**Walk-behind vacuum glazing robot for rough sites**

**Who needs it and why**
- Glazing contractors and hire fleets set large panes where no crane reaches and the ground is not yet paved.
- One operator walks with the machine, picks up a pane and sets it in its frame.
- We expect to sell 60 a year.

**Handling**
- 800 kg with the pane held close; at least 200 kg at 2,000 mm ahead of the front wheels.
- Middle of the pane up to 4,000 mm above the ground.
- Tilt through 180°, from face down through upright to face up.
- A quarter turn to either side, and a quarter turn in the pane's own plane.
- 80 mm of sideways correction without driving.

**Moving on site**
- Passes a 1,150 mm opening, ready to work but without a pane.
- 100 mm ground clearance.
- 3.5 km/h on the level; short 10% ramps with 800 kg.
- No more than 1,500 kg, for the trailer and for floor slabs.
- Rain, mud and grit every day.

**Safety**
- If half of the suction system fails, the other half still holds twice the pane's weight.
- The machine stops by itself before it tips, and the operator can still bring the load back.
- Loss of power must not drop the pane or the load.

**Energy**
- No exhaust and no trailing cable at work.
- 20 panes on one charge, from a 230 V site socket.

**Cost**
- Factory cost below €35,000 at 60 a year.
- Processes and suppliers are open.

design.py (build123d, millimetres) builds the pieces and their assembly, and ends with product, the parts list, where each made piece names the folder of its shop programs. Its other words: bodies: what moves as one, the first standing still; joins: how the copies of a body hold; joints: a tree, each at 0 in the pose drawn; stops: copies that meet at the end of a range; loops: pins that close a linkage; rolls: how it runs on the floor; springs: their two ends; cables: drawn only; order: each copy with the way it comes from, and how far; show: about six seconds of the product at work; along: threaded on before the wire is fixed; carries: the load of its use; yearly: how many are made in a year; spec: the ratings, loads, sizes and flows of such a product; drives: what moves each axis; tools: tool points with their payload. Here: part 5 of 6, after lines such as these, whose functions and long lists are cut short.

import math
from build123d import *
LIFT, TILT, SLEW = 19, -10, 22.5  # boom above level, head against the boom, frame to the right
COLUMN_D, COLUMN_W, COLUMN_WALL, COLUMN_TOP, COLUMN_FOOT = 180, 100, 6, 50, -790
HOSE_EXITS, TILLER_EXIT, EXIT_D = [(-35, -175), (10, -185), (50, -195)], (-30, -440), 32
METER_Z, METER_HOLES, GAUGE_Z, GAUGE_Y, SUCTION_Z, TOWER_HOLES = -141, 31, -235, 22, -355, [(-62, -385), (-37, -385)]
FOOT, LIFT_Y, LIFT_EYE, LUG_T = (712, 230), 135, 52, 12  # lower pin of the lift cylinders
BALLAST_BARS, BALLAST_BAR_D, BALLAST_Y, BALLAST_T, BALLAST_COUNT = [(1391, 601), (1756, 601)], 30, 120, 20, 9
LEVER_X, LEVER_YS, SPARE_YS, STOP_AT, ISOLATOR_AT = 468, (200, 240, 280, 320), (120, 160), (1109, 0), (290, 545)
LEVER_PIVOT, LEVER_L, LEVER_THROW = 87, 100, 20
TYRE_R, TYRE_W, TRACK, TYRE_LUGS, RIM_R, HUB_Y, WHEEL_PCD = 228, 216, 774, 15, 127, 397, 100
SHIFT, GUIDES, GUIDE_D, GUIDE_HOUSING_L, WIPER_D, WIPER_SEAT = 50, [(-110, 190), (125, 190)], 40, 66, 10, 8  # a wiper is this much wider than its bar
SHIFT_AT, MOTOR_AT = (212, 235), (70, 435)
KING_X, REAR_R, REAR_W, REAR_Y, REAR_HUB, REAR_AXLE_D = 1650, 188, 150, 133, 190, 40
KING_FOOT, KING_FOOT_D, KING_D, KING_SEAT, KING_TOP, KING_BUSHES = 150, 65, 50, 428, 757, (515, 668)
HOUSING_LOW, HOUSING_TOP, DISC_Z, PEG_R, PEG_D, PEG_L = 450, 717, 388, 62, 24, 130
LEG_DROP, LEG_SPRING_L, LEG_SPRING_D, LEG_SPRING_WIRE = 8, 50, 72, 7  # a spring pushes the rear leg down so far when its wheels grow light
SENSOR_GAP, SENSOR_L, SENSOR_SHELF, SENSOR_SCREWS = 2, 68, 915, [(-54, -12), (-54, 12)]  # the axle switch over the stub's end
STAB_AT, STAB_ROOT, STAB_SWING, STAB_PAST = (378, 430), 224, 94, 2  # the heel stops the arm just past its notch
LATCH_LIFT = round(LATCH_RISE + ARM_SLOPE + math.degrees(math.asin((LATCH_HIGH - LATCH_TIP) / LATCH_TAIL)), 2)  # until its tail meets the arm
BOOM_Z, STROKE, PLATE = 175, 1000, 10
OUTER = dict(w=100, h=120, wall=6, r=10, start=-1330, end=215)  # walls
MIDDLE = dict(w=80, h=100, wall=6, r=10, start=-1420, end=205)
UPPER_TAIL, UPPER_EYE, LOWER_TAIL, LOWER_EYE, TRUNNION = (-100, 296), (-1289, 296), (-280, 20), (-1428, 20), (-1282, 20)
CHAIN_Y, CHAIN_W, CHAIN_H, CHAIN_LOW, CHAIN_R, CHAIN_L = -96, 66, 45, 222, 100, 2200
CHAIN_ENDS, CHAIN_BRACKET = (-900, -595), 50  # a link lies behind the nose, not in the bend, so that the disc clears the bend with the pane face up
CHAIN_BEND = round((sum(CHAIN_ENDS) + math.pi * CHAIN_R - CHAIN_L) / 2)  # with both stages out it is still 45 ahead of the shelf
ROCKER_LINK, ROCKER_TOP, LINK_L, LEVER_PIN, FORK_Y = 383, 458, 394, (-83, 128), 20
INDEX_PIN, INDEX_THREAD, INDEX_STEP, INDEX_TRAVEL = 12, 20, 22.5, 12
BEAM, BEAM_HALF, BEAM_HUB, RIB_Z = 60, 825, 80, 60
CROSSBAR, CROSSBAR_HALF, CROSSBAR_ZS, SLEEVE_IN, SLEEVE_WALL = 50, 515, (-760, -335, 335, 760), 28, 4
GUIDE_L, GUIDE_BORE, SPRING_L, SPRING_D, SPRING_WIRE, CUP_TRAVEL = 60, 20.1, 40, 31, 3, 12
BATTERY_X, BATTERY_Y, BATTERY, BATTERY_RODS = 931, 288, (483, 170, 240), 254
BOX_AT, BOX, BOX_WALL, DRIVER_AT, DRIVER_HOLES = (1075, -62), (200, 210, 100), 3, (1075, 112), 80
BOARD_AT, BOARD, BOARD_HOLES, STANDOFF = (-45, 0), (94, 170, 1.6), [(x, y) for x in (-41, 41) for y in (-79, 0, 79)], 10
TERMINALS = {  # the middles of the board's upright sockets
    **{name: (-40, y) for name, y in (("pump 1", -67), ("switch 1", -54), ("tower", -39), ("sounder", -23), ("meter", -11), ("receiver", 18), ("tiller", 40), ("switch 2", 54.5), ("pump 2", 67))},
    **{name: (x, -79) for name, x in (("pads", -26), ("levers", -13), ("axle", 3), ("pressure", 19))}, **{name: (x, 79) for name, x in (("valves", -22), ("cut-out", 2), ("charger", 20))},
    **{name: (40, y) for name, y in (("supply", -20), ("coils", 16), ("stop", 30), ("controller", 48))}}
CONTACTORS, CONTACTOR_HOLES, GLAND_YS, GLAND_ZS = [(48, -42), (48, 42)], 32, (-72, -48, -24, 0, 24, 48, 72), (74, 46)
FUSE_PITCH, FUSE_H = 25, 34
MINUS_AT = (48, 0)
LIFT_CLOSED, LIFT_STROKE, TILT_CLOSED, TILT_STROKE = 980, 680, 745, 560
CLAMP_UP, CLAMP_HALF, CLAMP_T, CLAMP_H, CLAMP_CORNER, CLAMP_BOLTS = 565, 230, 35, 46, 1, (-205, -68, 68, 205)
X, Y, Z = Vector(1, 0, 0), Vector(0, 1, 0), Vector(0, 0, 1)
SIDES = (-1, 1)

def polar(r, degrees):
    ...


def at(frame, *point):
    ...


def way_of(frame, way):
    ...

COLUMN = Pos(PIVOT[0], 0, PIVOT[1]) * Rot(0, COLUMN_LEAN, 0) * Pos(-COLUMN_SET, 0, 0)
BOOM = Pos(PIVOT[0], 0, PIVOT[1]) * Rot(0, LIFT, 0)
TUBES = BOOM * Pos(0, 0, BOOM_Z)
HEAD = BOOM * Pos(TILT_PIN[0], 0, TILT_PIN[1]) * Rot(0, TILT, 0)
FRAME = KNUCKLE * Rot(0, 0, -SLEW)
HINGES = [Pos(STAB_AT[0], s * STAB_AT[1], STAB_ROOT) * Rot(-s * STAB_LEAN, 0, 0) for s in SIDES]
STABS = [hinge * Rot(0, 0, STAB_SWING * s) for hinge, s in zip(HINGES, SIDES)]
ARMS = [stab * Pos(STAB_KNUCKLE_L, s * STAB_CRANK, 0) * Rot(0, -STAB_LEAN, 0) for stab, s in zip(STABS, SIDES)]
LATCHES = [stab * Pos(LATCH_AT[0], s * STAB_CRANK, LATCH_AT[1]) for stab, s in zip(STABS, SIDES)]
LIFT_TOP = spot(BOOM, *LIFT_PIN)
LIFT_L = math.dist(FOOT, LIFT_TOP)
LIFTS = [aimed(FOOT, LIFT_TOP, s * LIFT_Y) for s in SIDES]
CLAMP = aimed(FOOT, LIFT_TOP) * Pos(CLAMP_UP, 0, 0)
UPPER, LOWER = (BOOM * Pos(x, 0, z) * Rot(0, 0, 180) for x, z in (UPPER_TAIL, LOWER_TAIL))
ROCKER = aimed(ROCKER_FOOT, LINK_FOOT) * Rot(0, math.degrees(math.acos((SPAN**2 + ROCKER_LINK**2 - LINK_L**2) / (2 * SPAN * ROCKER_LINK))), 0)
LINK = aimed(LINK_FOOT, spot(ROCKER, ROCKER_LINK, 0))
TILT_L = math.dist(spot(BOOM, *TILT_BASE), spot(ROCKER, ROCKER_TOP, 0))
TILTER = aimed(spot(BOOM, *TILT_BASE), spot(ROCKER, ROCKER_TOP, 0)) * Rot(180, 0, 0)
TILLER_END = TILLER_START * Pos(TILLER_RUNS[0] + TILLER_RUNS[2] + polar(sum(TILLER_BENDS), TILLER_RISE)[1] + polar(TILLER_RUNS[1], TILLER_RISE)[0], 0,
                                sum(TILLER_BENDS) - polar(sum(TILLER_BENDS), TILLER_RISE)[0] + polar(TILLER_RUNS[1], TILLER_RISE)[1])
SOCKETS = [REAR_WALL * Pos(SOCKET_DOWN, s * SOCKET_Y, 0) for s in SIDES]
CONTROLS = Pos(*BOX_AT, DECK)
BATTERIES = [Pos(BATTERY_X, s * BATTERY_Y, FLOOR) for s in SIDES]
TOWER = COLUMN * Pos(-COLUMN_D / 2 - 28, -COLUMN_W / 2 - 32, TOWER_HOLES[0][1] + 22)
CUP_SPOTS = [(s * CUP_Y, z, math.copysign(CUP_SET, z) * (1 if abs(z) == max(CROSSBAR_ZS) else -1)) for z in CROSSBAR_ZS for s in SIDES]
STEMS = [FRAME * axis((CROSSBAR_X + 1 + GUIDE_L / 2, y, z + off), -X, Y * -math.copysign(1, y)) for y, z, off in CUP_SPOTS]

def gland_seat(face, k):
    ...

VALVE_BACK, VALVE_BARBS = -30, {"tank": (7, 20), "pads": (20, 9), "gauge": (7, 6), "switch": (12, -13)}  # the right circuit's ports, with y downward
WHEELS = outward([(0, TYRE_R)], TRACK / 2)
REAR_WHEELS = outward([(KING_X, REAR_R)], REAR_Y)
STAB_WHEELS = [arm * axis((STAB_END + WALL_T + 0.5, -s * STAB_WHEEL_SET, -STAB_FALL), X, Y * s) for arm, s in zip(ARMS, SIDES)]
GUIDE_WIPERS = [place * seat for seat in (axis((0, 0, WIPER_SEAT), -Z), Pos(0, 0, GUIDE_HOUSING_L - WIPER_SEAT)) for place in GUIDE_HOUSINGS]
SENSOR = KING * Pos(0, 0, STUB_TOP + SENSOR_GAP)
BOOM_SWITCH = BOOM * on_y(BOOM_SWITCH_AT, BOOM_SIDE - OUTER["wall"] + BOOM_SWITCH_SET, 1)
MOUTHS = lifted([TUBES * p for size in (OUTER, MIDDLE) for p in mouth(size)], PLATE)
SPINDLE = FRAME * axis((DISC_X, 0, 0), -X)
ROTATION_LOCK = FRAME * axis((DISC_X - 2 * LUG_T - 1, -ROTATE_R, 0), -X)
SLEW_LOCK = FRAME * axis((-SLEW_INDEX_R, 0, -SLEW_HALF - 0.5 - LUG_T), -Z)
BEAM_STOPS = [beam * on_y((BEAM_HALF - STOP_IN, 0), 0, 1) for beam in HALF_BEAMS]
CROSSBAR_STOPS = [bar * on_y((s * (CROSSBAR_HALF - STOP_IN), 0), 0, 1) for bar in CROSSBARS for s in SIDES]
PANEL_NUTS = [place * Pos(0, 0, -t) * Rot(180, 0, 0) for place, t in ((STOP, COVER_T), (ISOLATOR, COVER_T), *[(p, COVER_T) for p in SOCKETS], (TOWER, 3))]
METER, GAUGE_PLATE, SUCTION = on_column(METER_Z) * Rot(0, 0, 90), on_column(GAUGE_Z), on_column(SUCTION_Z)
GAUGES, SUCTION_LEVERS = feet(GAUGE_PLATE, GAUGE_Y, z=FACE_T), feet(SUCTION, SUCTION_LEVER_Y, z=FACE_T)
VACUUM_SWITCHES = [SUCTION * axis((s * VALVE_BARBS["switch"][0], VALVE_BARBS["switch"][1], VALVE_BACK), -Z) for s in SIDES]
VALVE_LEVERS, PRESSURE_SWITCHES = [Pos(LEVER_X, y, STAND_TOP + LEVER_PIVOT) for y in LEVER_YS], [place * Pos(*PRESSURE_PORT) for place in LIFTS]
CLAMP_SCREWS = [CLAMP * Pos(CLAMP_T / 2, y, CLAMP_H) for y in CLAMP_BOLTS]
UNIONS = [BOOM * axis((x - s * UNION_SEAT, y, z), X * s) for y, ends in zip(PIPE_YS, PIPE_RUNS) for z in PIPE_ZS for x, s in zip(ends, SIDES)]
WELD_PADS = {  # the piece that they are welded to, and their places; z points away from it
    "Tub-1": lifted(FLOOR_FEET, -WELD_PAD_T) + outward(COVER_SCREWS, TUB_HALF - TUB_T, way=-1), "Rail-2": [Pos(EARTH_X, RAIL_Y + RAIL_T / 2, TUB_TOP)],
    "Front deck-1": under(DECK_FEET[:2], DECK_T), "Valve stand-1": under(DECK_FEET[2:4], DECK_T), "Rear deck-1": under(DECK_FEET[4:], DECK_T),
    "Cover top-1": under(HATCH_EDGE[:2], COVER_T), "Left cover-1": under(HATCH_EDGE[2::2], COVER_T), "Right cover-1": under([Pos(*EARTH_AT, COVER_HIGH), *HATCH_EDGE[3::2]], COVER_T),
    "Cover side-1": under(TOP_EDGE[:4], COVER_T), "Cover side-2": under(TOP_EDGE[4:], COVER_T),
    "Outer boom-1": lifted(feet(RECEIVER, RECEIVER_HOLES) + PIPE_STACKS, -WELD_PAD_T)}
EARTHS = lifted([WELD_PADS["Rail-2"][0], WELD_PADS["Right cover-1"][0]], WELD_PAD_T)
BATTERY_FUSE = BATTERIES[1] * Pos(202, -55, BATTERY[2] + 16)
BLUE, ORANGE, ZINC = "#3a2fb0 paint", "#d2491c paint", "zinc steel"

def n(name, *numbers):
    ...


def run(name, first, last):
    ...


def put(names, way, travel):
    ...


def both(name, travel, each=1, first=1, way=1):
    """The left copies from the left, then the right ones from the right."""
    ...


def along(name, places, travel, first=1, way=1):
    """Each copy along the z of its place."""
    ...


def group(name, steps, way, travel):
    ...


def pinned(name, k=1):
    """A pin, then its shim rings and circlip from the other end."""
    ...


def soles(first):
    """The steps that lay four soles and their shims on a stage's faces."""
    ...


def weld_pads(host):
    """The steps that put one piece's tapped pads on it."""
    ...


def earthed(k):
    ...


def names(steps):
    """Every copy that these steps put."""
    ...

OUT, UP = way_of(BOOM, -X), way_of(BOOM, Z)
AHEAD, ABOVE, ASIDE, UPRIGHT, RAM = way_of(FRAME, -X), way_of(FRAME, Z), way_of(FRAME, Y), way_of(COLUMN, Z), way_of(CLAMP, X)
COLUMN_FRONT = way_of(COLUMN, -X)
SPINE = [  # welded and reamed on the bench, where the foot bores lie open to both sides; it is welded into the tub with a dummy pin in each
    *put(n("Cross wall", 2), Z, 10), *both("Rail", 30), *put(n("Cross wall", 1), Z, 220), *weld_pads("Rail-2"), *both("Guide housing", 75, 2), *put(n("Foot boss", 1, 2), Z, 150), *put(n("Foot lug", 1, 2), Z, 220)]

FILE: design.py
CHASSIS = [
    *put(n("Tub"), Z, 10), *weld_pads("Tub-1"), *put(n("Battery frame", 1, 2), Z, 220), *group("spine", SPINE, Z, 220),
    *put(run("Outer wall", 1, 4), Z, 220), *put(n("Tail plate", 1, 2), Z, 220), *put(n("Rear wall", 1, 2), Z, 220), *both("Hood post", 30, 2),
    *both("Lower lug", 30), *both("Stabilizer lug", 30), *along("Stabilizer index", HINGES, 15), *both("Lifting eye", 110),
    *put(n("Column"), UPRIGHT, 360), *put(n("Column cap"), UPRIGHT, 20), *put(n("Pivot boss"), -Y, 120),
    *group("kingpin housing", put(n("Kingpin housing"), Z, 10) + put(n("Steering peg"), X, 30), Z, 320), *put(n("Steering bracket"), X, 50), *put(n("Steering boss"), Z, 60), *both("Ballast spacer", 30, 2),
    *put(run("Grommet", 1, 4), -Y, 12), *both("Guide bush", 65, 2), *along("Guide wiper", GUIDE_WIPERS, 12), *both("Pivot bush", 55),
    *put(n("Kingpin bush", 1), -Z, 115), *put(n("Kingpin bush", 2), Z, 55), *put(n("Kingpin wiper"), Z, 12)]
AXLE = [
    *put(n("Transaxle") + n("Drive motor") + n("Half shaft", 1, 2), Z, 10),
    *[step for k in (1, 2) for step in group(f"carrier {k}", put(n("Carrier plate", k), Z, 10) + put(n("Carrier tab", k), Z, 120), -Z, 110)],
    *both("Axle bolt", 30, 4, way=-1), *put(n("Front plate"), -X, 20), *put(run("Front screw", 1, 4), -X, 20)]
KINGPIN = [*put(n("Kingpin"), Z, 10), *put(n("Steering disc"), -Z, 260), *put(n("Rear axle"), -Y, 400)]
SPRING_CUP = [*put(n("Spring cup"), Z, 10), *put(n("Shaft race") + n("Thrust balls") + n("Housing race"), -Z, 30), *put(n("Kingpin seal"), -Z, 12)]  # the seal shuts the bearing in
STEERING = [*KINGPIN, *group("spring cup", SPRING_CUP, Z, 350), *put(n("Leg spring"), Z, 300)]
AXLE_SWITCH = [*put(n("Switch bracket"), Z, 10), *put(n("Axle switch"), Z, 25), *put(n("Switch nut", 1), Z, 55), *put(n("Switch nut", 2), -Z, 35)]
TILLER_ARM = [*put(n("Tiller hub"), Z, 10), *put(n("Tiller"), X, 30), *put(n("Tiller plate"), X, 30)]
TILLER_END_PARTS = [*put(n("Tiller head") + n("Tiller switches"), X, 30), *put(n("Tiller screw", 1, 2), -X, 25), *put(n("Remote holder"), X, 15), *put(n("Holder screw", 1, 2), X, 15),
                    *put(n("Radio transmitter") + n("Neck strap"), Z, 430)]


def stabilizer(k):
    out, up, hinge = way_of(ARMS[k - 1], X), way_of(ARMS[k - 1], Z), way_of(STABS[k - 1], Z)
    return [*put(n("Stabilizer knuckle", k), Z, 10), *put(n("Stabilizer arm", k), out, 30), *put(n("Stabilizer tip", k), out, 30), *put(n("Stabilizer end", k), out, 30),
            *put(n("Stabilizer stub", k), out, 40), *put(n("Stabilizer handle", k), up, 70), *put(n("Latch ear", 2 * k - 1, 2 * k), hinge, 30),
            *put(n("Stabilizer bush", 2 * k), -hinge, 80), *put(n("Stabilizer bush", 2 * k - 1), -hinge, 30), *put(n("Handle grip", k), up, 60)]

def latch(k):
    up, aside = way_of(LATCHES[k - 1], Z), way_of(LATCHES[k - 1], Y)
    return [*put(n("Latch", k), up, 70), *put(n("Latch spring", k), aside, 60), *put(n("Latch screw", k), aside, 70), *put(n("Latch washer", k), -aside, 15), *put(n("Latch nut", k), -aside, 15)]


def lift_cylinder(k):
    steps = put(n("Lift barrel", k) + n("Lift rod", k), Z, 10) + put(n("Pressure switch", k), way_of(CLAMP, Z), 30)
    return group(f"lift cylinder {k}", steps, RAM, 260) + pinned("Foot pin", k)


UNITS = [
    *put(n("Vacuum tank", 1, 2) + n("Vacuum pump", 1, 2) + n("Charger"), Z, 260), *put(run("Unit screw", 1, 10), Z, 15), *put(run("Battery stud", 1, 4), Z, 15), *earthed(1),
    *group("front deck", put(n("Front deck"), Z, 10) + weld_pads("Front deck-1") + put(n("Valve stand"), Z, 20) + weld_pads("Valve stand-1"), Z, 30),
    *group("rear deck", put(n("Rear deck"), Z, 10) + weld_pads("Rear deck-1"), Z, 30), *put(run("Deck screw", 1, 8), Z, 15),
    *put(n("Power pack") + n("Motor controller") + n("Control box"), Z, 30), *put(n("Valve bank") + n("Cutout valve") + run("Valve lever", 1, 4), Z, 30),
    *put(n("Contactor", 1, 2) + n("Minus bar") + n("Monitor board"), Z, 110), *put(run("Mounting screw", 1, 10), Z, 20),
    *put(run("Board screw", 1, len(BOARD_HOLES)) + n("Box screw", 5, 6), Z, 15), *put(n("Box lid"), Z, 10), *put(run("Box screw", 1, 4), Z, 15)]
COVER = [*put(n("Cover top"), Z, 10), *weld_pads("Cover top-1"), *put(n("Isolator"), -X, 50), {"put": n("Panel nut", 2), "path": [X * 45, Z * -230]}, *put(n("Filler plug"), Z, 10)]
HATCH = [*put(n("Rear hatch"), Z, 10), *put(n("Stop button") + n("Stop collar"), Z, 50), *put(n("Panel nut", 1), -Z, 50)]


def cover_half(k, cover, socket):
    """One side with its half of the rear cover, which lifts over the stabilizer's lifting eye on its way out."""
    out = Y * SIDES[k - 1]
    steps = [*put(n(cover), Z, 10), *weld_pads(f"{cover}-1"), *(earthed(2) if k == 2 else []), *along(socket, [SOCKETS[k - 1]], 45),
             {"put": n("Panel nut", 2 + k), "path": [way_of(PANEL_NUTS[1 + k], Z) * 45, out * 80]},
             *group(f"cover side {k}", put(n("Cover side", k), Z, 10) + weld_pads(f"Cover side-{k}"), out, 35), *put(n("Cover screw", 5 + 4 * k, 6 + 4 * k), Z, 15)]
    return [{"group": f"cover half {k}", "steps": steps}, {"put": [f"@cover half {k}"], "path": [out * 3, Z * 58, out * 340]}]


CLOSING = [  # the batteries and all covers go on last, and so come off the finished robot
    *[{"put": n(name, k), "path": [Z * rise, Y * (s * 220)]} for name, rise in (("Battery", 205), ("Battery strap", 30)) for k, s in enumerate(SIDES, 1)],
    *put(run("Battery nut", 1, 4) + n("Battery fuse"), Z, 20), *cover_half(1, "Left cover", "Tool socket"), *cover_half(2, "Right cover", "Mains inlet"), *both("Cover screw", 15, 3),
    *group("cover", COVER, Z, 360), *put(n("Cover screw", 7, 8, 11, 12), Z, 15), *put(run("Lever knob", 1, 4), Z, 20),
    *put(n("Front hatch"), -X, 240), *group("hatch", HATCH, Z, 60), *put(run("Cover screw", 15, 22), Z, 15)]
HOOD = [*put(n("Hood"), Z, 10), *both("Hood side", 20), *both("Mudguard", 20)]
SIGNALS = [*put(n("Tower bracket"), Z, 10), *put(n("Tower base") + n("Green lamp") + n("Amber lamp") + n("Red lamp"), UPRIGHT, 25), *put(n("Panel nut", 5), -UPRIGHT, 20)]
OUTER_BOOM = [
    *put(n("Outer boom"), Z, 10), *put(n("Boom end"), -OUT, 20), *both("Doubler", 20), *both("Boom cheek", 20), *both("Lift boss", 20), *put(n("Lift bridge") + n("Telescope lug", 1, 2) + n("Saddle"), UP, 20),
    *both("Lift lug", 20), *along("Collar plate", MOUTHS[:4], 20), *weld_pads("Outer boom-1")]
MIDDLE_BOOM = [*put(n("Middle boom"), Z, 10), *along("Stage collar", MOUTHS[4::2], 20), *both("Stage lug", 20), *put(n("Skid bracket"), OUT, 20), *along("Tail pad", MOUTHS[:4], 10),
               *along("Sole screw", MOUTHS[:4], 10), *soles(4)]
NOSE = [*put(n("Inner boom"), Z, 10), *put(n("Nose collar"), OUT, 100), *put(n("Nose end"), OUT, 20), *both("Nose cheek", 20), *put(n("Nose tie"), UP, 40), *put(n("Chain shelf"), -Y, 20),
        *along("Tail pad", MOUTHS[:4], 10, 5), *along("Sole screw", MOUTHS[:4], 10, 5), *soles(12)]
ROCKER_ARM = [*put(n("Rocker boss"), Z, 10), *both("Rocker plate", 30), *both("Rocker bush", 30)]
LINK_ARM = [*put(n("Link"), Z, 10), *put(n("Link boss", 1, 2), -Y, 45), *put(n("Link bush", 1, 2), -Y, 40)]
TILT_BRACKET = [*put(n("Tilt boss"), Z, 10), *both("Head lever", 30), *put(n("Slew knuckle"), way_of(HEAD, -X), 30), *put(n("Slew index"), -ABOVE, 20), *both("Tilt bush", 35),
                *put(n("Slew bush", 1), ABOVE, 110), *put(n("Slew bush", 2), ABOVE, 35)]
SLEW_BRACKET = [*put(n("Index disc"), Z, 10), *put(n("Spindle block"), -AHEAD, 30), *put(n("Slew plate", 1, 2), -AHEAD, 50), *put(n("Slew rib", 1, 2), ABOVE, 50), *put(n("Spindle"), -AHEAD, 330)]
BEAM_PARTS = [*put(n("Frame disc"), Z, 10), *put(n("Beam hub"), AHEAD, 20), *put(n("Half beam", 1, 2), AHEAD, 20), *put(run("Disc rib", 1, 4), AHEAD, 60),
              *put(n("Spindle bush", 1), -AHEAD, 60), *put(n("Spindle bush", 2), AHEAD, 45), *put(n("Rotation peg"), -AHEAD, 15)]


def cup(k):
    return [*put(n("Stem", k), Z, 10), *put(n("Cup plate", k) + n("Cup rubber", k), AHEAD, 25)]


def holder(k):
    steps = [*put(n("Cup sleeve", k), Z, 10), *put(n("Stem guide", k), ABOVE * math.copysign(1, CUP_SPOTS[k - 1][2]), 20), *put(n("Sleeve boss", 4 + k), -AHEAD, 15)]
    return group(f"holder {k}", steps, ASIDE * SIDES[(k - 1) % 2], 260) + put(n("Clamping lever", 4 + k), -AHEAD, 25)


def crossbar(k):
    steps = [*put(n("Crossbar", k), Z, 10), *put(n("Beam sleeve", k), -AHEAD, 20), *put(n("Sleeve boss", k), ASIDE, 15), *put(n("Sleeve boss", 12 + k), -ASIDE, 15),
             *put(n("Vacuum coupling", k), -ASIDE, 12), *holder(2 * k - 1), *holder(2 * k)]
    return group(f"crossbar {k}", steps, ABOVE * math.copysign(1, CROSSBAR_ZS[k - 1]), BEAM_HALF + 120 - abs(CROSSBAR_ZS[k - 1])) + put(n("Clamping lever", k), ASIDE, 25)


CROSSBAR_PARTS = [*[step for k in (2, 3, 1, 4) for step in crossbar(k)], *along("Beam stop", BEAM_STOPS, 70), *along("Crossbar stop", CROSSBAR_STOPS, 60)]


def pipe_layer(j, name):
    """Two pipes with their unions, between the halves of two clamps."""
    steps = put(run("Pipe clamp", 4 * j + 1, 4 * j + 2), -Y, 70)
    for k in (1, 2):
        first = 4 * j + 2 * k - 1
        steps += [{"group": f"pipe {2 * j + k}", "steps": put(n(name, k), Z, 10) + along("Pipe union", UNIONS[first - 1:first + 1], 12, first)},
                  {"put": [f"@pipe {2 * j + k}"], "path": [Y * -14, UP * -4, OUT * -300, Y * -100]}]
    return steps + put(run("Pipe clamp", 4 * j + 3, 4 * j + 4), -Y, 70)


BOOM_SWITCH_PARTS = [*put(n("Switch bracket", 2), Z, 10), *put(n("Boom switch"), Y, 45), *put(n("Switch nut", 3), Y, 55), *put(n("Switch nut", 4), -Y, 45)]
BOOM_FITTINGS = [*group("boom switch", BOOM_SWITCH_PARTS, Y, 20), *put(n("Boom screw", 1, 2), Y, 12), *put(n("Radio receiver"), UP, 80), *put(n("Unit screw", 11, 12), UP, 25), *pipe_layer(0, "Short pipe"), *pipe_layer(1, "Pipe"), *put(n("Pipe cap", 1, 2), -Y, 15), *put(n("Pipe screw", 1, 2), -Y, 70),
                 *group("tray", put(n("Chain tray"), Z, 10) + put(n("Tray pad", 1, 2), -UP, 60), -Y, 20), *put(n("Tray screw", 1, 2), -Y, 12)]


def wear_pads(first):
    places = MOUTHS[first - 1:first + 3]
    return [*along("Mouth pad", places, 25, first), *along("Pad shim", places, 5, first), *along("Pad cover", places, 8, first), *along("Pad screw", [p for p in places for _ in SIDES], 18, 2 * first - 1)]


BOOM_NEST = [  # each mouth's soles ride in on their stage, held by its grease
    *group("outer boom", OUTER_BOOM, Z, 10), *BOOM_FITTINGS, *group("first stage", MIDDLE_BOOM + soles(0), OUT, 1560), *wear_pads(1),
    *put(n("Upper barrel") + n("Upper rod"), UP, 130), *pinned("Lug pin"), *pinned("Rod pin", 1), *put(n("Sequence valve"), -Y, 10), *put(n("Sequence screw", 1, 2), -Y, 45),
    *put(n("Saddle cap"), UP, 60), *put(n("Saddle screw", 1, 2), UP, 50), {"put": run("Barrel tie", 1, 3), "in_place": "tied"},
    *group("second stage", NOSE + soles(8), OUT, 1640), *wear_pads(5), *put(n("Lower barrel") + n("Lower rod"), -UP, 80), *both("Trunnion pin", 25), *both("Trunnion screw", 18, 3), *pinned("Rod pin", 2)]
GAUGE_PARTS = [*put(n("Gauge plate"), Z, 10), *put(n("Vacuum gauge", 1, 2), COLUMN_FRONT, 30)]
SUCTION_PARTS = [*put(n("Suction valve") + n("Suction lever", 1, 2), Z, 10), *put(n("Vacuum switch", 1, 2), -COLUMN_FRONT, 20)]
ORDER = [
    *group("chassis", CHASSIS, Z, 10),
    *put(n("Shift barrel") + n("Shift rod"), Y, 90), *put(run("Shift screw", 1, 4), Y, 230), {"group": "axle", "steps": AXLE},
    {"put": ["@axle"], "path": [Z * -120, X * (sum(x for x, _ in GUIDES) / 2 - MOTOR_AT[0]), Z * -290]},  # the motor rises between the guide housings
    *put(n("Shift bolt"), -Y, 35), *put(n("Guide bar", 1, 2), -Y, 530), *both("End cap", 10, 2), *both("Cap bolt", 30, 2),
    *group("steering", STEERING, -Z, 340), {"group": "tiller", "steps": TILLER_ARM}, {"put": ["@tiller"], "path": [Z * 36, X * 120]}, *put(n("Steering stub"), Z, 140),
    *put(n("Hub bolt", 1, 2), -Y, 70), *put(n("Hub nut", 1, 2), Y, 20), *group("axle switch", AXLE_SWITCH, Z, 20), *put(n("Switch screw", 1, 2), Z, 12), *TILLER_END_PARTS,
    *[step for k, s in enumerate(SIDES, 1) for step in put(n("Rear rim", k) + n("Rear tyre", k), Y * s, 170)], *both("End cap", 10, first=5), *both("Cap bolt", 30, first=5),
    *[step for k, s in enumerate(SIDES, 1) for step in group(f"stabilizer {k}", stabilizer(k), way_of(HINGES[k - 1], Y * s), 130) + pinned("Stabilizer pin", k) + latch(k)],
    *along("Stabilizer wheel", STAB_WHEELS, 55), *along("End cap", STAB_WHEELS, 10, 7), *along("Cap bolt", STAB_WHEELS, 30, 7),
    *UNITS, *lift_cylinder(1), *lift_cylinder(2), *group("hood", HOOD, -X, 520), *both("Hood screw", 15, 2),
    *[step for k, s in enumerate(SIDES, 1) for step in put(n("Front rim", k) + n("Front tyre", k), Y * s, 140)], *both("Wheel bolt", 25, 4),
    *along("Clamp base", [CLAMP], 45, way=-1), *along("Clamp bar", [CLAMP], 45), *along("Clamp bolt", CLAMP_SCREWS, 90),
    *put(n("Ballast bar", 1, 2), -Y, 700), *[step for k in range(1, 1 + BALLAST_COUNT) for j, s in enumerate(SIDES) for step in put(n("Ballast plate", k + j * BALLAST_COUNT), Y * s, 210)],
    *both("Ballast collar", 45, 2), *put(run("Collar screw", 1, 4), Z, 15),
    *group("gauges", GAUGE_PARTS, COLUMN_FRONT, 25), *group("suction valve", SUCTION_PARTS, COLUMN_FRONT, 65), *put(run("Face screw", 1, 8), COLUMN_FRONT, 14),
    *put(n("Battery meter"), COLUMN_FRONT, 15), *put(n("Meter screw", 1, 2), COLUMN_FRONT, 12), *group("signals", SIGNALS, -Y, 20), *put(n("Tower screw", 1, 2), -Y, 15),
    *group("boom", BOOM_NEST, UP, 300), *put(n("Pivot shim", 1, 2), -UP, 110), *pinned("Pivot pin"), *both("Lift pin", 125), *put(n("Lift set screw", 1, 2), -UP, 15),
    *put(n("Chain skid"), UP, 15), *put(n("Skid screw", 1, 2), UP, 15), *put(n("Lying chain") + n("Travelling chain"), -Y, 100), *put(run("Chain screw", 1, 4), UP, 50),
    *group("rocker", ROCKER_ARM, way_of(ROCKER, X), 280), *pinned("Nose pin", 1), *group("tilt bracket", TILT_BRACKET, OUT, 120), *pinned("Tilt pin"),
    *group("slew bracket", SLEW_BRACKET, AHEAD, 140), *pinned("Slew pin"), *put(n("Slew lock body") + n("Slew lock pin"), -ABOVE, 30),
    *group("link", LINK_ARM, way_of(LINK, Z), 120), *pinned("Link pin", 1), *pinned("Link pin", 3), *put(n("Tilt barrel") + n("Tilt rod"), UP, 90), *pinned("Nose pin", 2), *pinned("Link pin", 2),
    *put(n("Thrust washer"), AHEAD, 160), *group("beam", BEAM_PARTS, AHEAD, 160), *put(n("Index body") + n("Index pin"), AHEAD, 30),
    *put(n("Spindle shim"), AHEAD, 45), *put(n("Spindle washer"), AHEAD, 40), *put(n("Spindle nut"), AHEAD, 35), *CROSSBAR_PARTS,
    *[step for k in range(1, 9) for step in group(f"cup {k}", cup(k) + put(n("Cup spring", k), -AHEAD, 130), AHEAD, 110)], *put(run("Stem washer", 1, 8), -AHEAD, 30), *put(run("Stem nut", 1, 8), -AHEAD, 30),
    *CLOSING]


# ================================================================ bodies, joins and joints
def all_in(*steps):
    return [name for some in steps for name in names(some)]


BODIES = {
    "chassis": n("Tub"),
    "axle": [name for name in names(AXLE) if "Half shaft" not in name] + n("Shift rod") + n("Shift bolt") + n("Guide bar", 1, 2) + run("End cap", 1, 4) + run("Cap bolt", 1, 4),
    "rear leg": n("Spring cup") + n("Kingpin seal") + n("Housing race") + n("Thrust balls"),
    "steering": all_in(KINGPIN, TILLER_ARM, TILLER_END_PARTS) + n("Shaft race") + n("Steering stub") + n("Hub bolt", 1, 2) + n("Hub nut", 1, 2) + n("End cap", 5, 6) + n("Cap bolt", 5, 6),
    "lift barrels": n("Lift barrel", 1, 2) + n("Pressure switch", 1, 2) + n("Clamp bar") + n("Clamp base") + run("Clamp bolt", 1, 4),
    "boom": all_in(OUTER_BOOM, wear_pads(1), soles(0), BOOM_FITTINGS, pinned("Pivot pin"), pinned("Lug pin")) + n("Upper barrel") + n("Sequence valve") + n("Sequence screw", 1, 2) + n("Saddle cap")
    + run("Barrel tie", 1, 3) + n("Saddle screw", 1, 2) + n("Lift pin", 1, 2) + n("Lift set screw", 1, 2) + n("Lying chain") + n("Chain screw", 1, 2),
    "first stage": all_in(MIDDLE_BOOM, wear_pads(5), soles(8), pinned("Rod pin", 1)) + n("Upper rod") + n("Trunnion pin", 1, 2) + run("Trunnion screw", 1, 6) + n("Chain skid") + n("Skid screw", 1, 2),
    "nose": all_in(NOSE, pinned("Rod pin", 2), pinned("Nose pin", 1), pinned("Nose pin", 2), pinned("Tilt pin")) + n("Travelling chain") + n("Chain screw", 3, 4),
    "lower barrel": n("Lower barrel"), "lower rod": n("Lower rod"),
    "rocker": all_in(ROCKER_ARM, pinned("Link pin", 1), pinned("Link pin", 2)), "link": names(LINK_ARM), "tilt barrel": n("Tilt barrel"), "tilt rod": n("Tilt rod"),
    "head": all_in(TILT_BRACKET, pinned("Link pin", 3)),
    "slew bracket": all_in(SLEW_BRACKET, pinned("Slew pin")) + n("Slew lock body") + n("Thrust washer") + n("Spindle shim") + n("Spindle washer") + n("Spindle nut"), "slew pin": n("Slew lock pin"),
    "frame": all_in(BEAM_PARTS, CROSSBAR_PARTS) + n("Index body") + run("Cup spring", 1, 8), "rotation pin": n("Index pin"),
    **{f"pad {k}": names(cup(k)) + n("Stem washer", k) + n("Stem nut", k) for k in range(1, 9)}}
JOINTS, STOPS, LOOPS = [], [], []


def joint(name, kind, on, moves, point, way, span=None, **more):
    JOINTS.append({"name": name, "type": kind, "on": on, "moves": moves, "at": point, "axis": way, **({"range": span} if span else {}), **more})


def stops(name, *ends):
    STOPS.extend({"joint": name, "at": value, "between": between} for value, *between in ends)


def lock(name, on, place, stop_body):
    joint(name, "slide", on, stop_body, place.position, way_of(place, Z), [0, INDEX_TRAVEL])


joint("side shift", "slide", "chassis", "axle", (0, 0, TYRE_R), Y, [-SHIFT, SHIFT])
stops("side shift", *[(s * SHIFT, "Shift rod-1", "Shift barrel-1") for s in SIDES])
joint("rear leg", "slide", "chassis", "rear leg", (KING_X, 0, HOUSING_LOW), -Z, [0, LEG_DROP], holds_by="load")
stops("rear leg", (0, "Spring cup-1", "Kingpin housing-1"), (LEG_DROP, "Tiller hub-1", "Kingpin housing-1"))
joint("steer", "hinge", "rear leg", "steering", (KING_X, 0, KING_SEAT), Z, [-90, 90], holds_by="hand")
stops("steer", *[(a, "Steering disc-1", "Steering peg-1") for a in (-90, 90)])
joint("lift", "hinge", "chassis", "boom", BOOM.position, Y, [-15 - LIFT, 55 - LIFT])
joint("lift barrels", "hinge", "chassis", "lift barrels", (FOOT[0], 0, FOOT[1]), Y)
for k, (hand, s) in enumerate(zip(("left", "right"), SIDES), 1):
    BODIES.update({f"{hand} wheel": n("Half shaft", k) + n("Front rim", k) + n("Front tyre", k) + run("Wheel bolt", 4 * k - 3, 4 * k), f"{hand} rear wheel": n("Rear rim", k) + n("Rear tyre", k),
                   f"{hand} stabilizer": names(stabilizer(k) + latch(k)[1:]) + n("End cap", 6 + k) + n("Cap bolt", 6 + k), f"{hand} stabilizer wheel": n("Stabilizer wheel", k),
                   f"{hand} latch": n("Latch", k), f"{hand} lift rod": n("Lift rod", k), f"{hand} suction lever": n("Suction lever", k)})
    joint(f"{hand} drive", "hinge", "axle", f"{hand} wheel", WHEELS[k - 1].position, Y)
    joint(f"{hand} rear wheel", "hinge", "steering", f"{hand} rear wheel", REAR_WHEELS[k - 1].position, Y)
    joint(f"{hand} stabilizer", "hinge", "chassis", f"{hand} stabilizer", HINGES[k - 1].position, way_of(HINGES[k - 1], Z * -s), [-STAB_PAST, STAB_SWING], after={f"{hand} stabilizer lock": LATCH_LIFT},
          holds_by=n("Latch", k) + n("Stabilizer lug", k))
    stops(f"{hand} stabilizer", *[(a, f"Stabilizer knuckle-{k}", "Tub-1") for a in (-STAB_PAST, STAB_SWING)])
    joint(f"{hand} stabilizer lock", "hinge", f"{hand} stabilizer", f"{hand} latch", LATCHES[k - 1].position, way_of(LATCHES[k - 1], Y), [0, LATCH_LIFT])
    stops(f"{hand} stabilizer lock", (0, f"Latch-{k}", f"Stabilizer knuckle-{k}"), (LATCH_LIFT, f"Latch-{k}", f"Stabilizer arm-{k}"))
    joint(f"{hand} stabilizer wheel", "hinge", f"{hand} stabilizer", f"{hand} stabilizer wheel", STAB_WHEELS[k - 1].position, way_of(STAB_WHEELS[k - 1], Z))
    joint(f"{hand} lift rod", "slide", "lift barrels", f"{hand} lift rod", LIFTS[k - 1].position, RAM, [LIFT_CLOSED - LIFT_L, LIFT_CLOSED + LIFT_STROKE - LIFT_L])
    LOOPS.append({"between": [f"{hand} lift rod", "boom"], "at": (LIFT_TOP[0], s * LIFT_Y, LIFT_TOP[1]), "axis": Y})
    joint(f"{hand} suction", "hinge", "chassis", f"{hand} suction lever", SUCTION_LEVERS[k - 1].position, COLUMN_FRONT * -s, [0, 90], holds_by=[f"Suction lever-{k}", "Suction valve-1"])
    stops(f"{hand} suction", *[(a, f"Suction lever-{k}", "Suction valve-1") for a in (0, 90)])
for k, name in enumerate(("lift lever", "telescope lever", "tilt lever", "side shift lever"), 1):
    BODIES[name] = n("Valve lever", k) + n("Lever knob", k)
    joint(name, "hinge", "chassis", name, VALVE_LEVERS[k - 1].position, Y, [-LEVER_THROW, LEVER_THROW], holds_by="hand")
    stops(name, *[(s * LEVER_THROW, f"Valve lever-{k}", "Valve bank-1") for s in SIDES])
joint("telescope 1", "slide", "boom", "first stage", at(TUBES, OUTER["start"], 0, 0), OUT, [0, STROKE])
joint("telescope 2", "slide", "first stage", "nose", at(TUBES, MIDDLE["start"], 0, 0), OUT, [0, STROKE])
joint("lower barrel", "hinge", "first stage", "lower barrel", at(BOOM, TRUNNION[0], 0, TRUNNION[1]), Y)
joint("lower rod", "slide", "lower barrel", "lower rod", LOWER.position, OUT, [0, STROKE])
LOOPS.append({"between": ["lower rod", "nose"], "at": at(BOOM, LOWER_EYE[0], 0, LOWER_EYE[1]), "axis": Y})
joint("tilt", "hinge", "nose", "head", HEAD.position, Y, [-110 - TILT, 70 - TILT])  # 90 each way from an upright pane, with the boom at 20
joint("rocker", "hinge", "nose", "rocker", ROCKER.position, Y)
joint("link", "hinge", "head", "link", LINK.position, Y)
joint("tilt barrel", "hinge", "nose", "tilt barrel", TILTER.position, Y)
joint("tilt rod", "slide", "tilt barrel", "tilt rod", TILTER.position, way_of(TILTER, X), [TILT_CLOSED - TILT_L, TILT_CLOSED + TILT_STROKE - TILT_L])
LOOPS += [{"between": ["link", "rocker"], "at": at(ROCKER, ROCKER_LINK, 0, 0), "axis": Y}, {"between": ["tilt rod", "rocker"], "at": at(ROCKER, ROCKER_TOP, 0, 0), "axis": Y}]
joint("slew", "hinge", "head", "slew bracket", FRAME.position, ABOVE, [SLEW - 90, SLEW + 90], after={"slew lock": INDEX_TRAVEL}, holds_by=["Slew lock pin-1", "Slew index-1"])
stops("slew", (SLEW - 90, "Slew plate-2", "Head lever-2"), (SLEW + 90, "Slew plate-2", "Head lever-1"))
lock("slew lock", "slew bracket", SLEW_LOCK, "slew pin")
joint("rotation", "hinge", "slew bracket", "frame", SPINDLE.position, -AHEAD, [-90 - 135, -90 + 135], after={"rotation lock": INDEX_TRAVEL}, holds_by=["Index pin-1", "Index disc-1"])
stops("rotation", *[(a, "Rotation peg-1", "Index disc-1") for a in (-225, 45)])
lock("rotation lock", "frame", ROTATION_LOCK, "rotation pin")
for k, stem in enumerate(STEMS, 1):
    joint(f"pad {k}", "slide", "frame", f"pad {k}", stem.position, -AHEAD, [0, CUP_TRAVEL])
    stops(f"pad {k}", (0, f"Stem washer-{k}", f"Stem guide-{k}"), (CUP_TRAVEL, f"Stem-{k}", f"Stem guide-{k}"))


def joined(how, firsts, seconds):
    """Each of the first copies with its share of the second."""
    return [[name, seconds[k * len(seconds) // len(firsts)], how] for k, name in enumerate(firsts)]


def two(name):
    return n(name, 1, 2)


WELDS = [  # MAG fillet welds; TIG on the covers; the kingpin is preheated
    (two("Battery frame") + two("Rail") + two("Cross wall") + run("Outer wall", 1, 4) + two("Rear wall") + two("Tail plate") + two("Foot lug") + two("Stabilizer lug") + two("Lower lug"), n("Tub")),
    (two("Lifting eye"), two("Stabilizer lug")), (two("Stabilizer index"), two("Stabilizer lug")), (run("Latch ear", 1, 4), two("Stabilizer arm")),
    *[(many, two("Rail")) for many in (run("Guide housing", 1, 4), two("Foot boss"), run("Hood post", 1, 4), run("Outer wall", 1, 4), two("Rear wall"))],
    (two("Rail"), n("Cross wall", 1)), (two("Rail") + two("Foot lug") + two("Tail plate"), n("Cross wall", 2)), (two("Rear wall"), two("Tail plate")), (run("Ballast spacer", 1, 4), two("Tail plate")),
    (two("Tail plate") + n("Column cap") + n("Pivot boss") + n("Steering bracket"), n("Column")), (two("Tail plate") + n("Steering peg"), n("Kingpin housing")), (n("Steering boss"), n("Steering bracket")),
    *[(names(weld_pads(host)), [host]) for host in WELD_PADS], (two("Tray pad"), n("Chain tray")),
    (two("Hood side"), n("Hood")), (two("Mudguard"), two("Hood side")), (n("Valve stand"), n("Front deck")), (two("Carrier tab"), two("Carrier plate")),
    (n("Steering disc") + n("Rear axle"), n("Kingpin")), (n("Tiller hub") + n("Tiller plate"), n("Tiller")),
    *[(two(f"Stabilizer {a}"), two(f"Stabilizer {b}")) for a, b in (("arm", "knuckle"), ("tip", "arm"), ("end", "tip"), ("stub", "end"), ("handle", "tip"))],
    (n("Boom end") + two("Doubler") + two("Lift boss") + n("Lift bridge") + two("Telescope lug") + n("Saddle") + run("Collar plate", 1, 4), n("Outer boom")),
    (two("Boom cheek"), two("Doubler")), (two("Lift lug"), n("Lift bridge")), (two("Stage collar") + two("Stage lug"), n("Middle boom")), (n("Skid bracket"), n("Stage lug")),
    (n("Nose end") + n("Nose collar"), n("Inner boom")), *[(two("Nose cheek"), n(name)) for name in ("Nose end", "Nose collar", "Nose tie")], (n("Chain shelf"), n("Nose cheek")),
    (two("Rocker plate"), n("Rocker boss")), (two("Link boss"), n("Link")), (two("Head lever"), n("Tilt boss")), (two("Head lever") + n("Slew index"), n("Slew knuckle")),
    (two("Slew plate") + two("Slew rib") + n("Spindle block"), n("Index disc")), (two("Slew rib") + n("Spindle block"), n("Slew plate", 2)),
    (n("Beam hub") + two("Half beam") + run("Disc rib", 1, 4), n("Frame disc")), (two("Half beam"), n("Beam hub")),
    (run("Beam sleeve", 1, 4), run("Crossbar", 1, 4)), (run("Stem guide", 1, 8), run("Cup sleeve", 1, 8)),
    (run("Sleeve boss", 1, 16), run("Beam sleeve", 1, 4) + run("Cup sleeve", 1, 8) + run("Beam sleeve", 1, 4))]
PRESSED = [
    (run("Guide bush", 1, 4), run("Guide housing", 1, 4)), (two("Pivot bush"), n("Pivot boss")), (run("Guide wiper", 1, 8), run("Guide housing", 1, 4) * 2), (run("Stabilizer bush", 1, 4), two("Stabilizer knuckle")),
    (two("Rocker bush"), n("Rocker boss")), (two("Link bush"), two("Link boss")), (two("Tilt bush"), n("Tilt boss")), (two("Slew bush"), n("Slew knuckle")), (two("Spindle bush"), n("Beam hub")),
    (n("Spindle"), n("Spindle block")), (n("Spindle"), n("Index disc")), (two("Kingpin bush") + n("Kingpin wiper"), n("Kingpin housing")), (n("Kingpin seal") + n("Housing race"), n("Spring cup")),
    (run("Tail pad", 1, 8), n("Middle boom") + n("Inner boom")), (two("Handle grip"), two("Stabilizer handle")), (two("Beam stop"), two("Half beam")), (run("Crossbar stop", 1, 8), run("Crossbar", 1, 4))]
JOINS = [*[j for pairs in WELDS for j in joined("weld", *pairs)], *[j for pairs in PRESSED for j in joined("press", *pairs)],
         *[j for k in (1, 2) for j in joined("rests", run("Ballast plate", 1, 2 * BALLAST_COUNT), n("Ballast bar", k))],
         *joined("clamp", two("Lift barrel"), n("Clamp bar")), ["Saddle cap-1", "Upper barrel-1", "clamp"], *joined("tie", run("Barrel tie", 1, 3), n("Upper barrel")),
         *joined("crimp", run("Pipe union", 1, 8), two("Short pipe") + two("Pipe")), ["Radio transmitter-1", "Remote holder-1", "rests"],
         *[j for name, halves in (("Short pipe", (3, 4)), ("Pipe", (7, 8))) for k in halves for j in joined("clamp", two(name), n("Pipe clamp", k))]]


# ================================================================ cables and hoses
# Supply rails:
#   24 V traction and pump, 35 mm2: two 12 V 150 Ah batteries in series, the 250 A fuse on the plus post, the isolator, then the inner posts of both contactors; every return ends on the minus bar.
#     Contactor 1 (200 A) feeds the power pack (170 A), whose start relay the valve bank closes whenever a spool leaves its middle.
#     Contactor 2 (200 A) feeds the traction controller, which feeds the drive motor (78 A, 290 A for seconds) and its brake (1 A), and reads its speed sensor, the tiller head and, through the monitor board, the axle and boom switches.
#     The stop button, the radio receiver's stop relays and the charger's inhibit contact lie in series in both contactors' coil circuit: any of them cuts both drives, the spring brake
#     falls in, and the load-holding valves keep the boom. The relays open on the transmitter's stop button or a lost link, so the transmitter is switched on for all work, in the hand or in its cradle.
#   24 V charger and tool socket, 6 mm2: each has its own fuse on the plus post (30 A, 20 A), ahead of the isolator, so the robot charges switched off.
#   24 V on the monitor board, behind the isolator and not cut by the stop button, on four fuses:
#     pump 1 and pump 2 (3 A each, 5 A fuses): each runs until its tank's switch closes at -80 kPa, so a broken wire leaves it running.
#     signals (2 A): green is lit only through both pad-side vacuum switches, closed at -70 kPa; otherwise red and the sounder are on. A 9 V cell on the board keeps the sounder
#       going when the supply fails. Only the off contacts of both suction levers silence it. Amber shows overload.
#     controls (10 A): battery meter, tiller head, contactor coils (0.8 A), axle and boom switches, three cut-out valves (0.7 A each), and the radio receiver, which commands the valve bank
#       (8 coils, 1.2 A each, two at a time) over CAN. The receiver's cable has seven cores: supply, CAN, the stop relays and the boom switch's signal.
#     Each lead is drawn through its gland, wired to its coded plug above the box, and plugged into the board from above; the plugs are drawn as the leads' ends
#   230 V 3 A: the fused inlet feeds the charger (20 A out). Charger, cover and chassis each have an earth wire from the inlet.
# Overload: when the rear wheels carry less than about 80 kg, the leg spring lifts the chassis, the axle switch opens, and the cut-out valves stop lifting, lowering, telescoping out and tilting
#   either way, for levers and radio alike. Either pressure switch, at 66 bar under the lift pistons, stops lifting, telescoping out and tilting. Drawing in stays free, and a broken wire cuts out too.
# Drive: when the axle switch opens, the traction controller slows the wheels to a halt at 0.2 m/s2, and then lets them only creep back the way they came.
#   Unless the boom switch sees the first stage drawn in, it allows no more than 0.8 km/h, so a broken wire leaves a creep.
# Oil: power pack to valve bank; its sections work lift, telescope, tilt and side shift. The sequence valve sends the first stage out first, and draws the second in first.
# Vacuum: two circuits, black and blue, each from its pump through check valve, tank and water trap to its hand valve on the column, then to its switch, its gauge and four pads that lie crosswise.
#   Nothing electric can vent a pad. At -70 kPa and a friction of 0.5 the pads hold 33 kN along the pane, and either circuit alone 16.7 kN, against 15.7 kN for twice the load.
# Only the leads on its own posts cross the room through which a battery is lifted out.
BLACK, AZURE, RED, WORLD = "black rubber", "#4f8fd6 plastic", "red plastic", Pos()
CABLES = []


def cable(d, finish, *legs):
    """Each leg is a body, a frame, and points in that frame."""
    points = [(body, at(frame, *p)) for body, frame, *some in legs for p in some]
    ways = [(b[1] - a[1]).normalized() for a, b in zip(points, points[1:])]
    CABLES.append({"d": d, "finish": finish, "through": [[*point, (a + b).normalized()] for point, a, b in zip(points, ways[:1] + ways, ways + ways[-1:])]})


def fixed(*points):
    return ("chassis", WORLD, *points)


def gland(face, k, *inside):
    """From a terminal in the control box out through one of its glands; face is the way that this looks."""
    mouth_at = gland_seat(face, k)
    return ("chassis", CONTROLS, *inside, mouth_at - face * 8, mouth_at, mouth_at + face * 18)


def terminal(name, rise=9):
    return Vector(*BOARD_AT, BOX_WALL + STANDOFF + rise) + Vector(TERMINALS[name])


def to_board(face, k, name):
    return gland(face, k, terminal(name), terminal(name, 36))


def post(k, s, rise=63):
    """One of the two posts of contactor k."""
    return Vector(*CONTACTORS[k], BOX_WALL + rise) + Y * (12 * s)


def minus_stud(s):
    return Vector(MINUS_AT[0] + 11 * s, MINUS_AT[1], BOX_WALL + STANDOFF + 50)


def to_minus(face, k):
    return gland(face, k, minus_stud(1 if GLAND_YS[k] > MINUS_AT[0] else -1), (GLAND_YS[k], face.Y * 35, 74))


def up_column(lane, rise, x):
    """From between the lift cylinders, under the rear deck, into the column's foot."""
    return [fixed((870, lane, 390 + rise), (950, lane, 290 + rise), (1170, lane, 255 + rise)), ("chassis", COLUMN, (x, lane, COLUMN_FOOT - 10), (x, lane, -560))]


def round_pivot(hole, shift, reach, *end):
    """Out of the column's side and in a slack loop to these points on the boom's tail."""
    x, h = HOSE_EXITS[hole][0], HOSE_EXITS[hole][1] + shift
    out = -COLUMN_W / 2 - 62 + 14 * hole
    return [("chassis", COLUMN, (x, 5, h - 45), (x, -COLUMN_W / 2 + 8, h), (x, -COLUMN_W / 2 - 4, h), (x + 55, out, h + 4)), ("boom", BOOM, (reach - 35, out, -75), (reach + 8, -92, 60), *end)]


def out_at_tiller(across_by, rise):
    """Through the column's lowest grommet."""
    x, z = TILLER_EXIT[0] + across_by, TILLER_EXIT[1] + rise
    return ("chassis", COLUMN, (x + 30, 5, z - 55), (x, -40, z), (x, -54, z))


def barb(port, s):
    """Onto a barb at the back of the suction valve."""
    x, y = VALVE_BARBS[port]
    return [(s * x, y, VALVE_BACK - depth) for depth in (36, 15)]

def through_chain(y, rise):
    top, r = CHAIN_LOW + 2 * CHAIN_R - rise, CHAIN_R - rise
    bend = [(CHAIN_BEND + dx, y, CHAIN_LOW + CHAIN_R + dz) for dx, dz in (polar(r, a) for a in (270, 225, 180, 135, 90))]
    return [("boom", BOOM, (CHAIN_ENDS[0] + 10, y, CHAIN_LOW + rise), (CHAIN_ENDS[0] - 40, y, CHAIN_LOW + rise)),
            ("nose", BOOM, (CHAIN_BEND + 60, y, CHAIN_LOW + rise), *bend, (CHAIN_BEND + 60, y, top), (CHAIN_ENDS[1] - 40, y, top), (CHAIN_ENDS[1] + 10, y, top))]


def along_nose(y, z):
    """Round the nose's rear end and forward along its right cheek."""
    return ("nose", BOOM, (CHAIN_ENDS[1] + 58, -65, z + 14), (CHAIN_ENDS[1] + 58, 10, z), (-640, y, z - 10), (-1350, y, z - 20))


# batteries and heavy leads
FUSES, MINUS_POST = [at(BATTERY_FUSE, -k * FUSE_PITCH, 0, FUSE_H + 1) for k in range(3)], at(BATTERIES[0], 202, 55, BATTERY[2] + 17)
cable(12, RED, fixed((1133, -343, 400), (1145, -338, 450), (1198, -260, 470), (1202, 0, 475), (1198, 260, 470), (1145, 338, 450), (1133, 343, 400)))
cable(12, BLACK, to_minus(-Y, 6), fixed((1144, -215, 428), MINUS_POST))
cable(12, RED, fixed(FUSES[0], (1120, 215, 475), (1050, 190, 478), (980, 190, 477), (730, 190, 473), (680, 192, 472), (635, 280, 458),
                     (595, 383, 450), (540, 385, 450), (400, 385, 450), (375, 383, 450), (345, 340, 480), (343, 305, 545)))
cable(12, RED, gland(Y, 4, post(1, -1, 68), (27, 52, 76)), fixed((1090, 140, 445), (1030, 186, 456), (980, 190, 455), (730, 190, 451), (680, 192, 450), (635, 280, 434),
                                                                 (595, 383, 425), (540, 385, 425), (400, 385, 425), (375, 383, 425), (343, 320, 450), (343, 290, 532)))
cable(12, RED, gland(Y, 5, post(1, 1, 68)), fixed((1100, 85, 440), (1050, 78, 440), (1030, 76, 403)))
cable(12, BLACK, to_minus(Y, 6), fixed((1125, 105, 450), (1050, 102, 445), (1030, 100, 403)))
for k, (finish, start) in enumerate(((RED, gland(Y, 3, post(0, -1, 68), (20, -40, 86), (2, 30, 86))), (BLACK, gland(Y, 2, minus_stud(-1), (10, 10, 72), (-22, 55, 74))))):
    cable(12, finish, start, fixed((1062 - 24 * k, 98 - 12 * k, 462), (985, 60 - 16 * k, 505), (800, -30 - 16 * k, 515), (660, -130 - 10 * k, 520), (560, -245 + 25 * k, 525), (497, -250 + 25 * k, 525)))
    cable(12, finish, fixed((1030, 124 + 24 * k, 403), (1005, 120 + 20 * k, 455 + 16 * k), (900, 75, 450 + 16 * k), (760, 62 + 16 * k, 400), (660, 62 + 16 * k, 300), (400, 62 + 16 * k, 300), (315, 62 + 16 * k, 300)),
          ("axle", WORLD, (255, 30 + 16 * k, 380), (225, -20 + 25 * k, 435), (179, -45 + 25 * k, 435)))
cable(12, RED, ("chassis", CONTROLS, post(0, 1, 68), (48, 0, 86), post(1, -1, 68)))
for k, (finish, s, for_charger, for_socket) in enumerate(((RED, 1, FUSES[2], FUSES[1]), (BLACK, -1, MINUS_POST, MINUS_POST))):  # both leads of the charger and of the tool socket
    cable(6, finish, fixed(for_charger, (1085, s * 205, 490), (1020, s * 120, 530), (900, -7 * k, 535), (780, -23 - 7 * k, 440), (690, -23 - 7 * k, 260), (591, -23 - 7 * k, 190)))
    behind_box = [(1125, 220, 495), (1195, 120, 505), (1200, -220, 510)] if s > 0 else [(1150, -240, 460), (1195, -280, 510)]
    cable(6, finish, fixed(for_socket, *behind_box, at(SOCKETS[0], 0, 4 * s, -62), at(SOCKETS[0], 0, 4 * s, -36)))
cable(10, BLACK, fixed(at(SOCKETS[1], 0, 0, -36), (1192, 320, 602), (1188, 200, 600), (1060, 90, 575), (940, 50, 555), (790, 45, 500), (700, 25, 330), (650, 25, 220), (591, 25, 180)))
# earth
for earth, *between in ((EARTHS[0], (1195, 325, 585), (1186, 190, 540), (1080, 176, 420), (1000, 181, 370)), (EARTHS[1], (1215, 335, 615), (1245, 305, 645))):
    cable(4, "#8fb82e plastic", fixed(at(SOCKETS[1], 0, 0, -36), *between, at(earth, 42, 0, 4), at(earth, 22, 0, 2.5)))
# controls
cable(6, RED, ("chassis", CONTROLS, post(0, 1, 66), (18, -26, 72), terminal("supply", 36) - Y * 3, terminal("supply") - Y * 3))
cable(6, BLACK, ("chassis", CONTROLS, minus_stud(-1), (14, -8, 66), terminal("supply", 36) + Y * 3, terminal("supply") + Y * 3))
cable(6, BLACK, fixed((470, 169, 555), (470, 135, 580), (470, 60, 590), (470, -150, 590), (470, -215, 578), (470, -235, 551)))  # valve bank to the power pack's start relay
for k in (0, 1):
    cable(4, BLACK, ("chassis", CONTROLS, terminal("coils"), terminal("coils", 24), (12, CONTACTORS[k][1] / 2, 44), (CONTACTORS[k][0] - 23, CONTACTORS[k][1], 40)))
for k, y in enumerate(LEVER_YS[:3]):
    cable(5, BLACK, to_board(-X, 3, "cut-out"), fixed((880, -20, 455 + 6 * k), (720, 30, 520 + 6 * k), (630, 150 + 25 * k, 522), (590, y - 4, 524), (557, y, 525)))
cable(8, BLACK, fixed((1100, 150, 393), (1070, 165, 470), (900, 45, 480), (760, -70, 400), (660, -70, 295), (400, -70, 295), (315, -70, 295)), ("axle", WORLD, (250, -30, 350), (200, 110, 400), (136, 122, 435)))
cable(8, BLACK, to_board(Y, 1, "controller"), fixed((1045, 100, 425), (1100, 122, 425), (1120, 125, 393)))
cable(8, BLACK, to_board(Y, 0, "stop"), fixed((1015, 95, 470), (1095, 30, 580), (1109, 0, 646)))
cable(10, BLACK, to_board(-X, 4, "valves"), fixed((880, 10, 490), (720, 60, 570), (560, 135, 602), (450, 163, 612), (395, 165, 585), (395, 195, 552)))
cable(6, BLACK, to_board(-X, 2, "charger"), fixed((880, -65, 420), (780, -45, 375), (690, -45, 260), (591, -45, 190)))
cable(6, BLACK, to_board(-X, 1, "pressure"), fixed((890, -85, 432), (760, -80, 430), (680, -80, 400)), ("lift barrels", PRESSURE_SWITCHES[0], (14, 40, 30), (4, 12, 30)))
cable(6, BLACK, ("lift barrels", PRESSURE_SWITCHES[0], (-4, 12, 22), (0, LIFT_Y, 8), (0, 2 * LIFT_Y - 12, 22)))
for k, s in enumerate(SIDES):
    cable(8, BLACK, to_board(-X, 7 - k, f"pump {k + 1}"), fixed((915, s * 80 - 45 * (1 - k), 372 + 20 * k), (905, s * 105, 300), (940, s * 150, 250), (988, s * 135, 240)))
    cable(6, BLACK, to_board(-X, 5 * k, f"switch {k + 1}"), fixed((915, s * 160 - 110 * k, 410), (870, s * 188, 385), (680, s * 192, 368), (622, s * 250, 356), (600, s * 285, 326), (574, s * 294, 314)))
cable(8, BLACK, to_board(-X, 8, "tower"), *up_column(-31, -20, 50), out_at_tiller(-6, 5), ("chassis", COLUMN, (-75, -85, -438)), ("chassis", TOWER, (-3, 0, -50), (0, 0, -17)))
cable(4, BLACK, to_board(-X, 8, "sounder"), *up_column(-14, -20, 50), out_at_tiller(-8, -2), ("chassis", COLUMN, (-75, -85, -445)), ("chassis", TOWER, (-9, 0, -52), (-7, 0, -17)))
cable(6, BLACK, to_board(-X, 9, "axle"), *up_column(-21, -20, 50), out_at_tiller(6, 6), ("chassis", COLUMN, (20, -80, -420), (95, -62, -300)),
      ("chassis", SENSOR, (-28, -30, SENSOR_L + 45), (-4, -4, SENSOR_L + 32), (0, 0, SENSOR_L + 1)))
cable(8, BLACK, to_board(-X, 10, "meter"), *up_column(-7, -20, 50), ("chassis", COLUMN, (68, 0, -440), (60, 25, -260), (-20, 20, METER_Z + 5), (-70, 0, METER_Z), (-89, 0, METER_Z)))
cable(8, BLACK, to_board(-X, 11, "pads"), *up_column(7, -20, 50), ("chassis", COLUMN, (62, 8, -420)), ("chassis", VACUUM_SWITCHES[1], (0, 0, 62), (0, 0, 31)))
cable(4, BLACK, ("chassis", VACUUM_SWITCHES[1], (0, 0, 31), (0, 0, 48)), ("chassis", VACUUM_SWITCHES[0], (0, 0, 48), (0, 0, 31)))
cable(4, BLACK, to_board(-X, 11, "levers"), *up_column(14, -20, 50), ("chassis", COLUMN, (58, 14, -430)), ("chassis", SUCTION, (0, -1, VALVE_BACK - 50), (0, -1, VALVE_BACK - 1)))
cable(8, BLACK, to_board(-X, 12, "receiver"), *up_column(21, -20, 50), ("chassis", COLUMN, (45, 21, -330)), *round_pivot(0, -9, 265)[:1], ("boom", BOOM, (200, -112, -60), (275, -70, 120), (240, -30, 270), (124, -20, 272)))
cable(5, BLACK, ("boom", BOOM_SWITCH, (0, 0, SENSOR_L + 1), (0, 0, SENSOR_L + 28)), ("boom", BOOM, (160, 165, 230), (115, 150, 262), (90, 100, 270), (90, 45, 270)))  # boom switch to the receiver
cable(8, BLACK, to_board(-X, 13, "tiller"), *up_column(31, -20, 50), out_at_tiller(0, -5), ("chassis", COLUMN, (40, -90, -455)),
      fixed((1620, -110, 715), (1740, -70, 708)), ("steering", WORLD, (1800, -34, 750), (1890, -30, 870), (1960, -30, 1050)), ("steering", TILLER_END, (-30, -36, -48), (30, -25, -52), (62, -15, -30)))
# oil
for k in (0, 1):
    cable(10, ORANGE, ("lift barrels", LIFTS[k], (151, 0, 53), (300, 0, 53), (CLAMP_UP, 0, 53), (800, 0, 53), (888, 0, 53)))  # steel line to the rod side
    cable(14, BLACK, fixed((536, -110, 420 + 40 * k), (600, -85, 425 + 40 * k), (615, 60, 480 + 30 * k), (575, 160, 520 + 25 * k), (509, 174, 520 + 25 * k)))
    cable(12, BLACK, fixed((559, LEVER_YS[0], 560 + 20 * k), (610 + 20 * k, 190, 555 + 20 * k), (660 + 12 * k, 160 - 45 * k, 490)), ("lift barrels", LIFTS[1], (200, 16 - 32 * k, 74), (151, 11 - 22 * k, 64)))
    cable(12, BLACK, ("lift barrels", LIFTS[1], (90 + 40 * k, -19, 52), (90 + 40 * k, -LIFT_Y, 62), (90 + 40 * k, 19 - 2 * LIFT_Y, 52)))
    cable(12, BLACK, fixed((524, LEVER_YS[3], 560 + 20 * k), (610 + 18 * k, 300, 545), (635, 130, 440 - 10 * k), (618, 72 + 18 * k, 365), (606, 72 + 18 * k, 320), (540, 62 + 16 * k, 272),
                           (340, 62 + 16 * k, 275), (305, 62 + 16 * k, 280), (255, 20 - 90 * k, 322), (218, -5 - 115 * k, 312), (212, -11 - 125 * k, 273)))
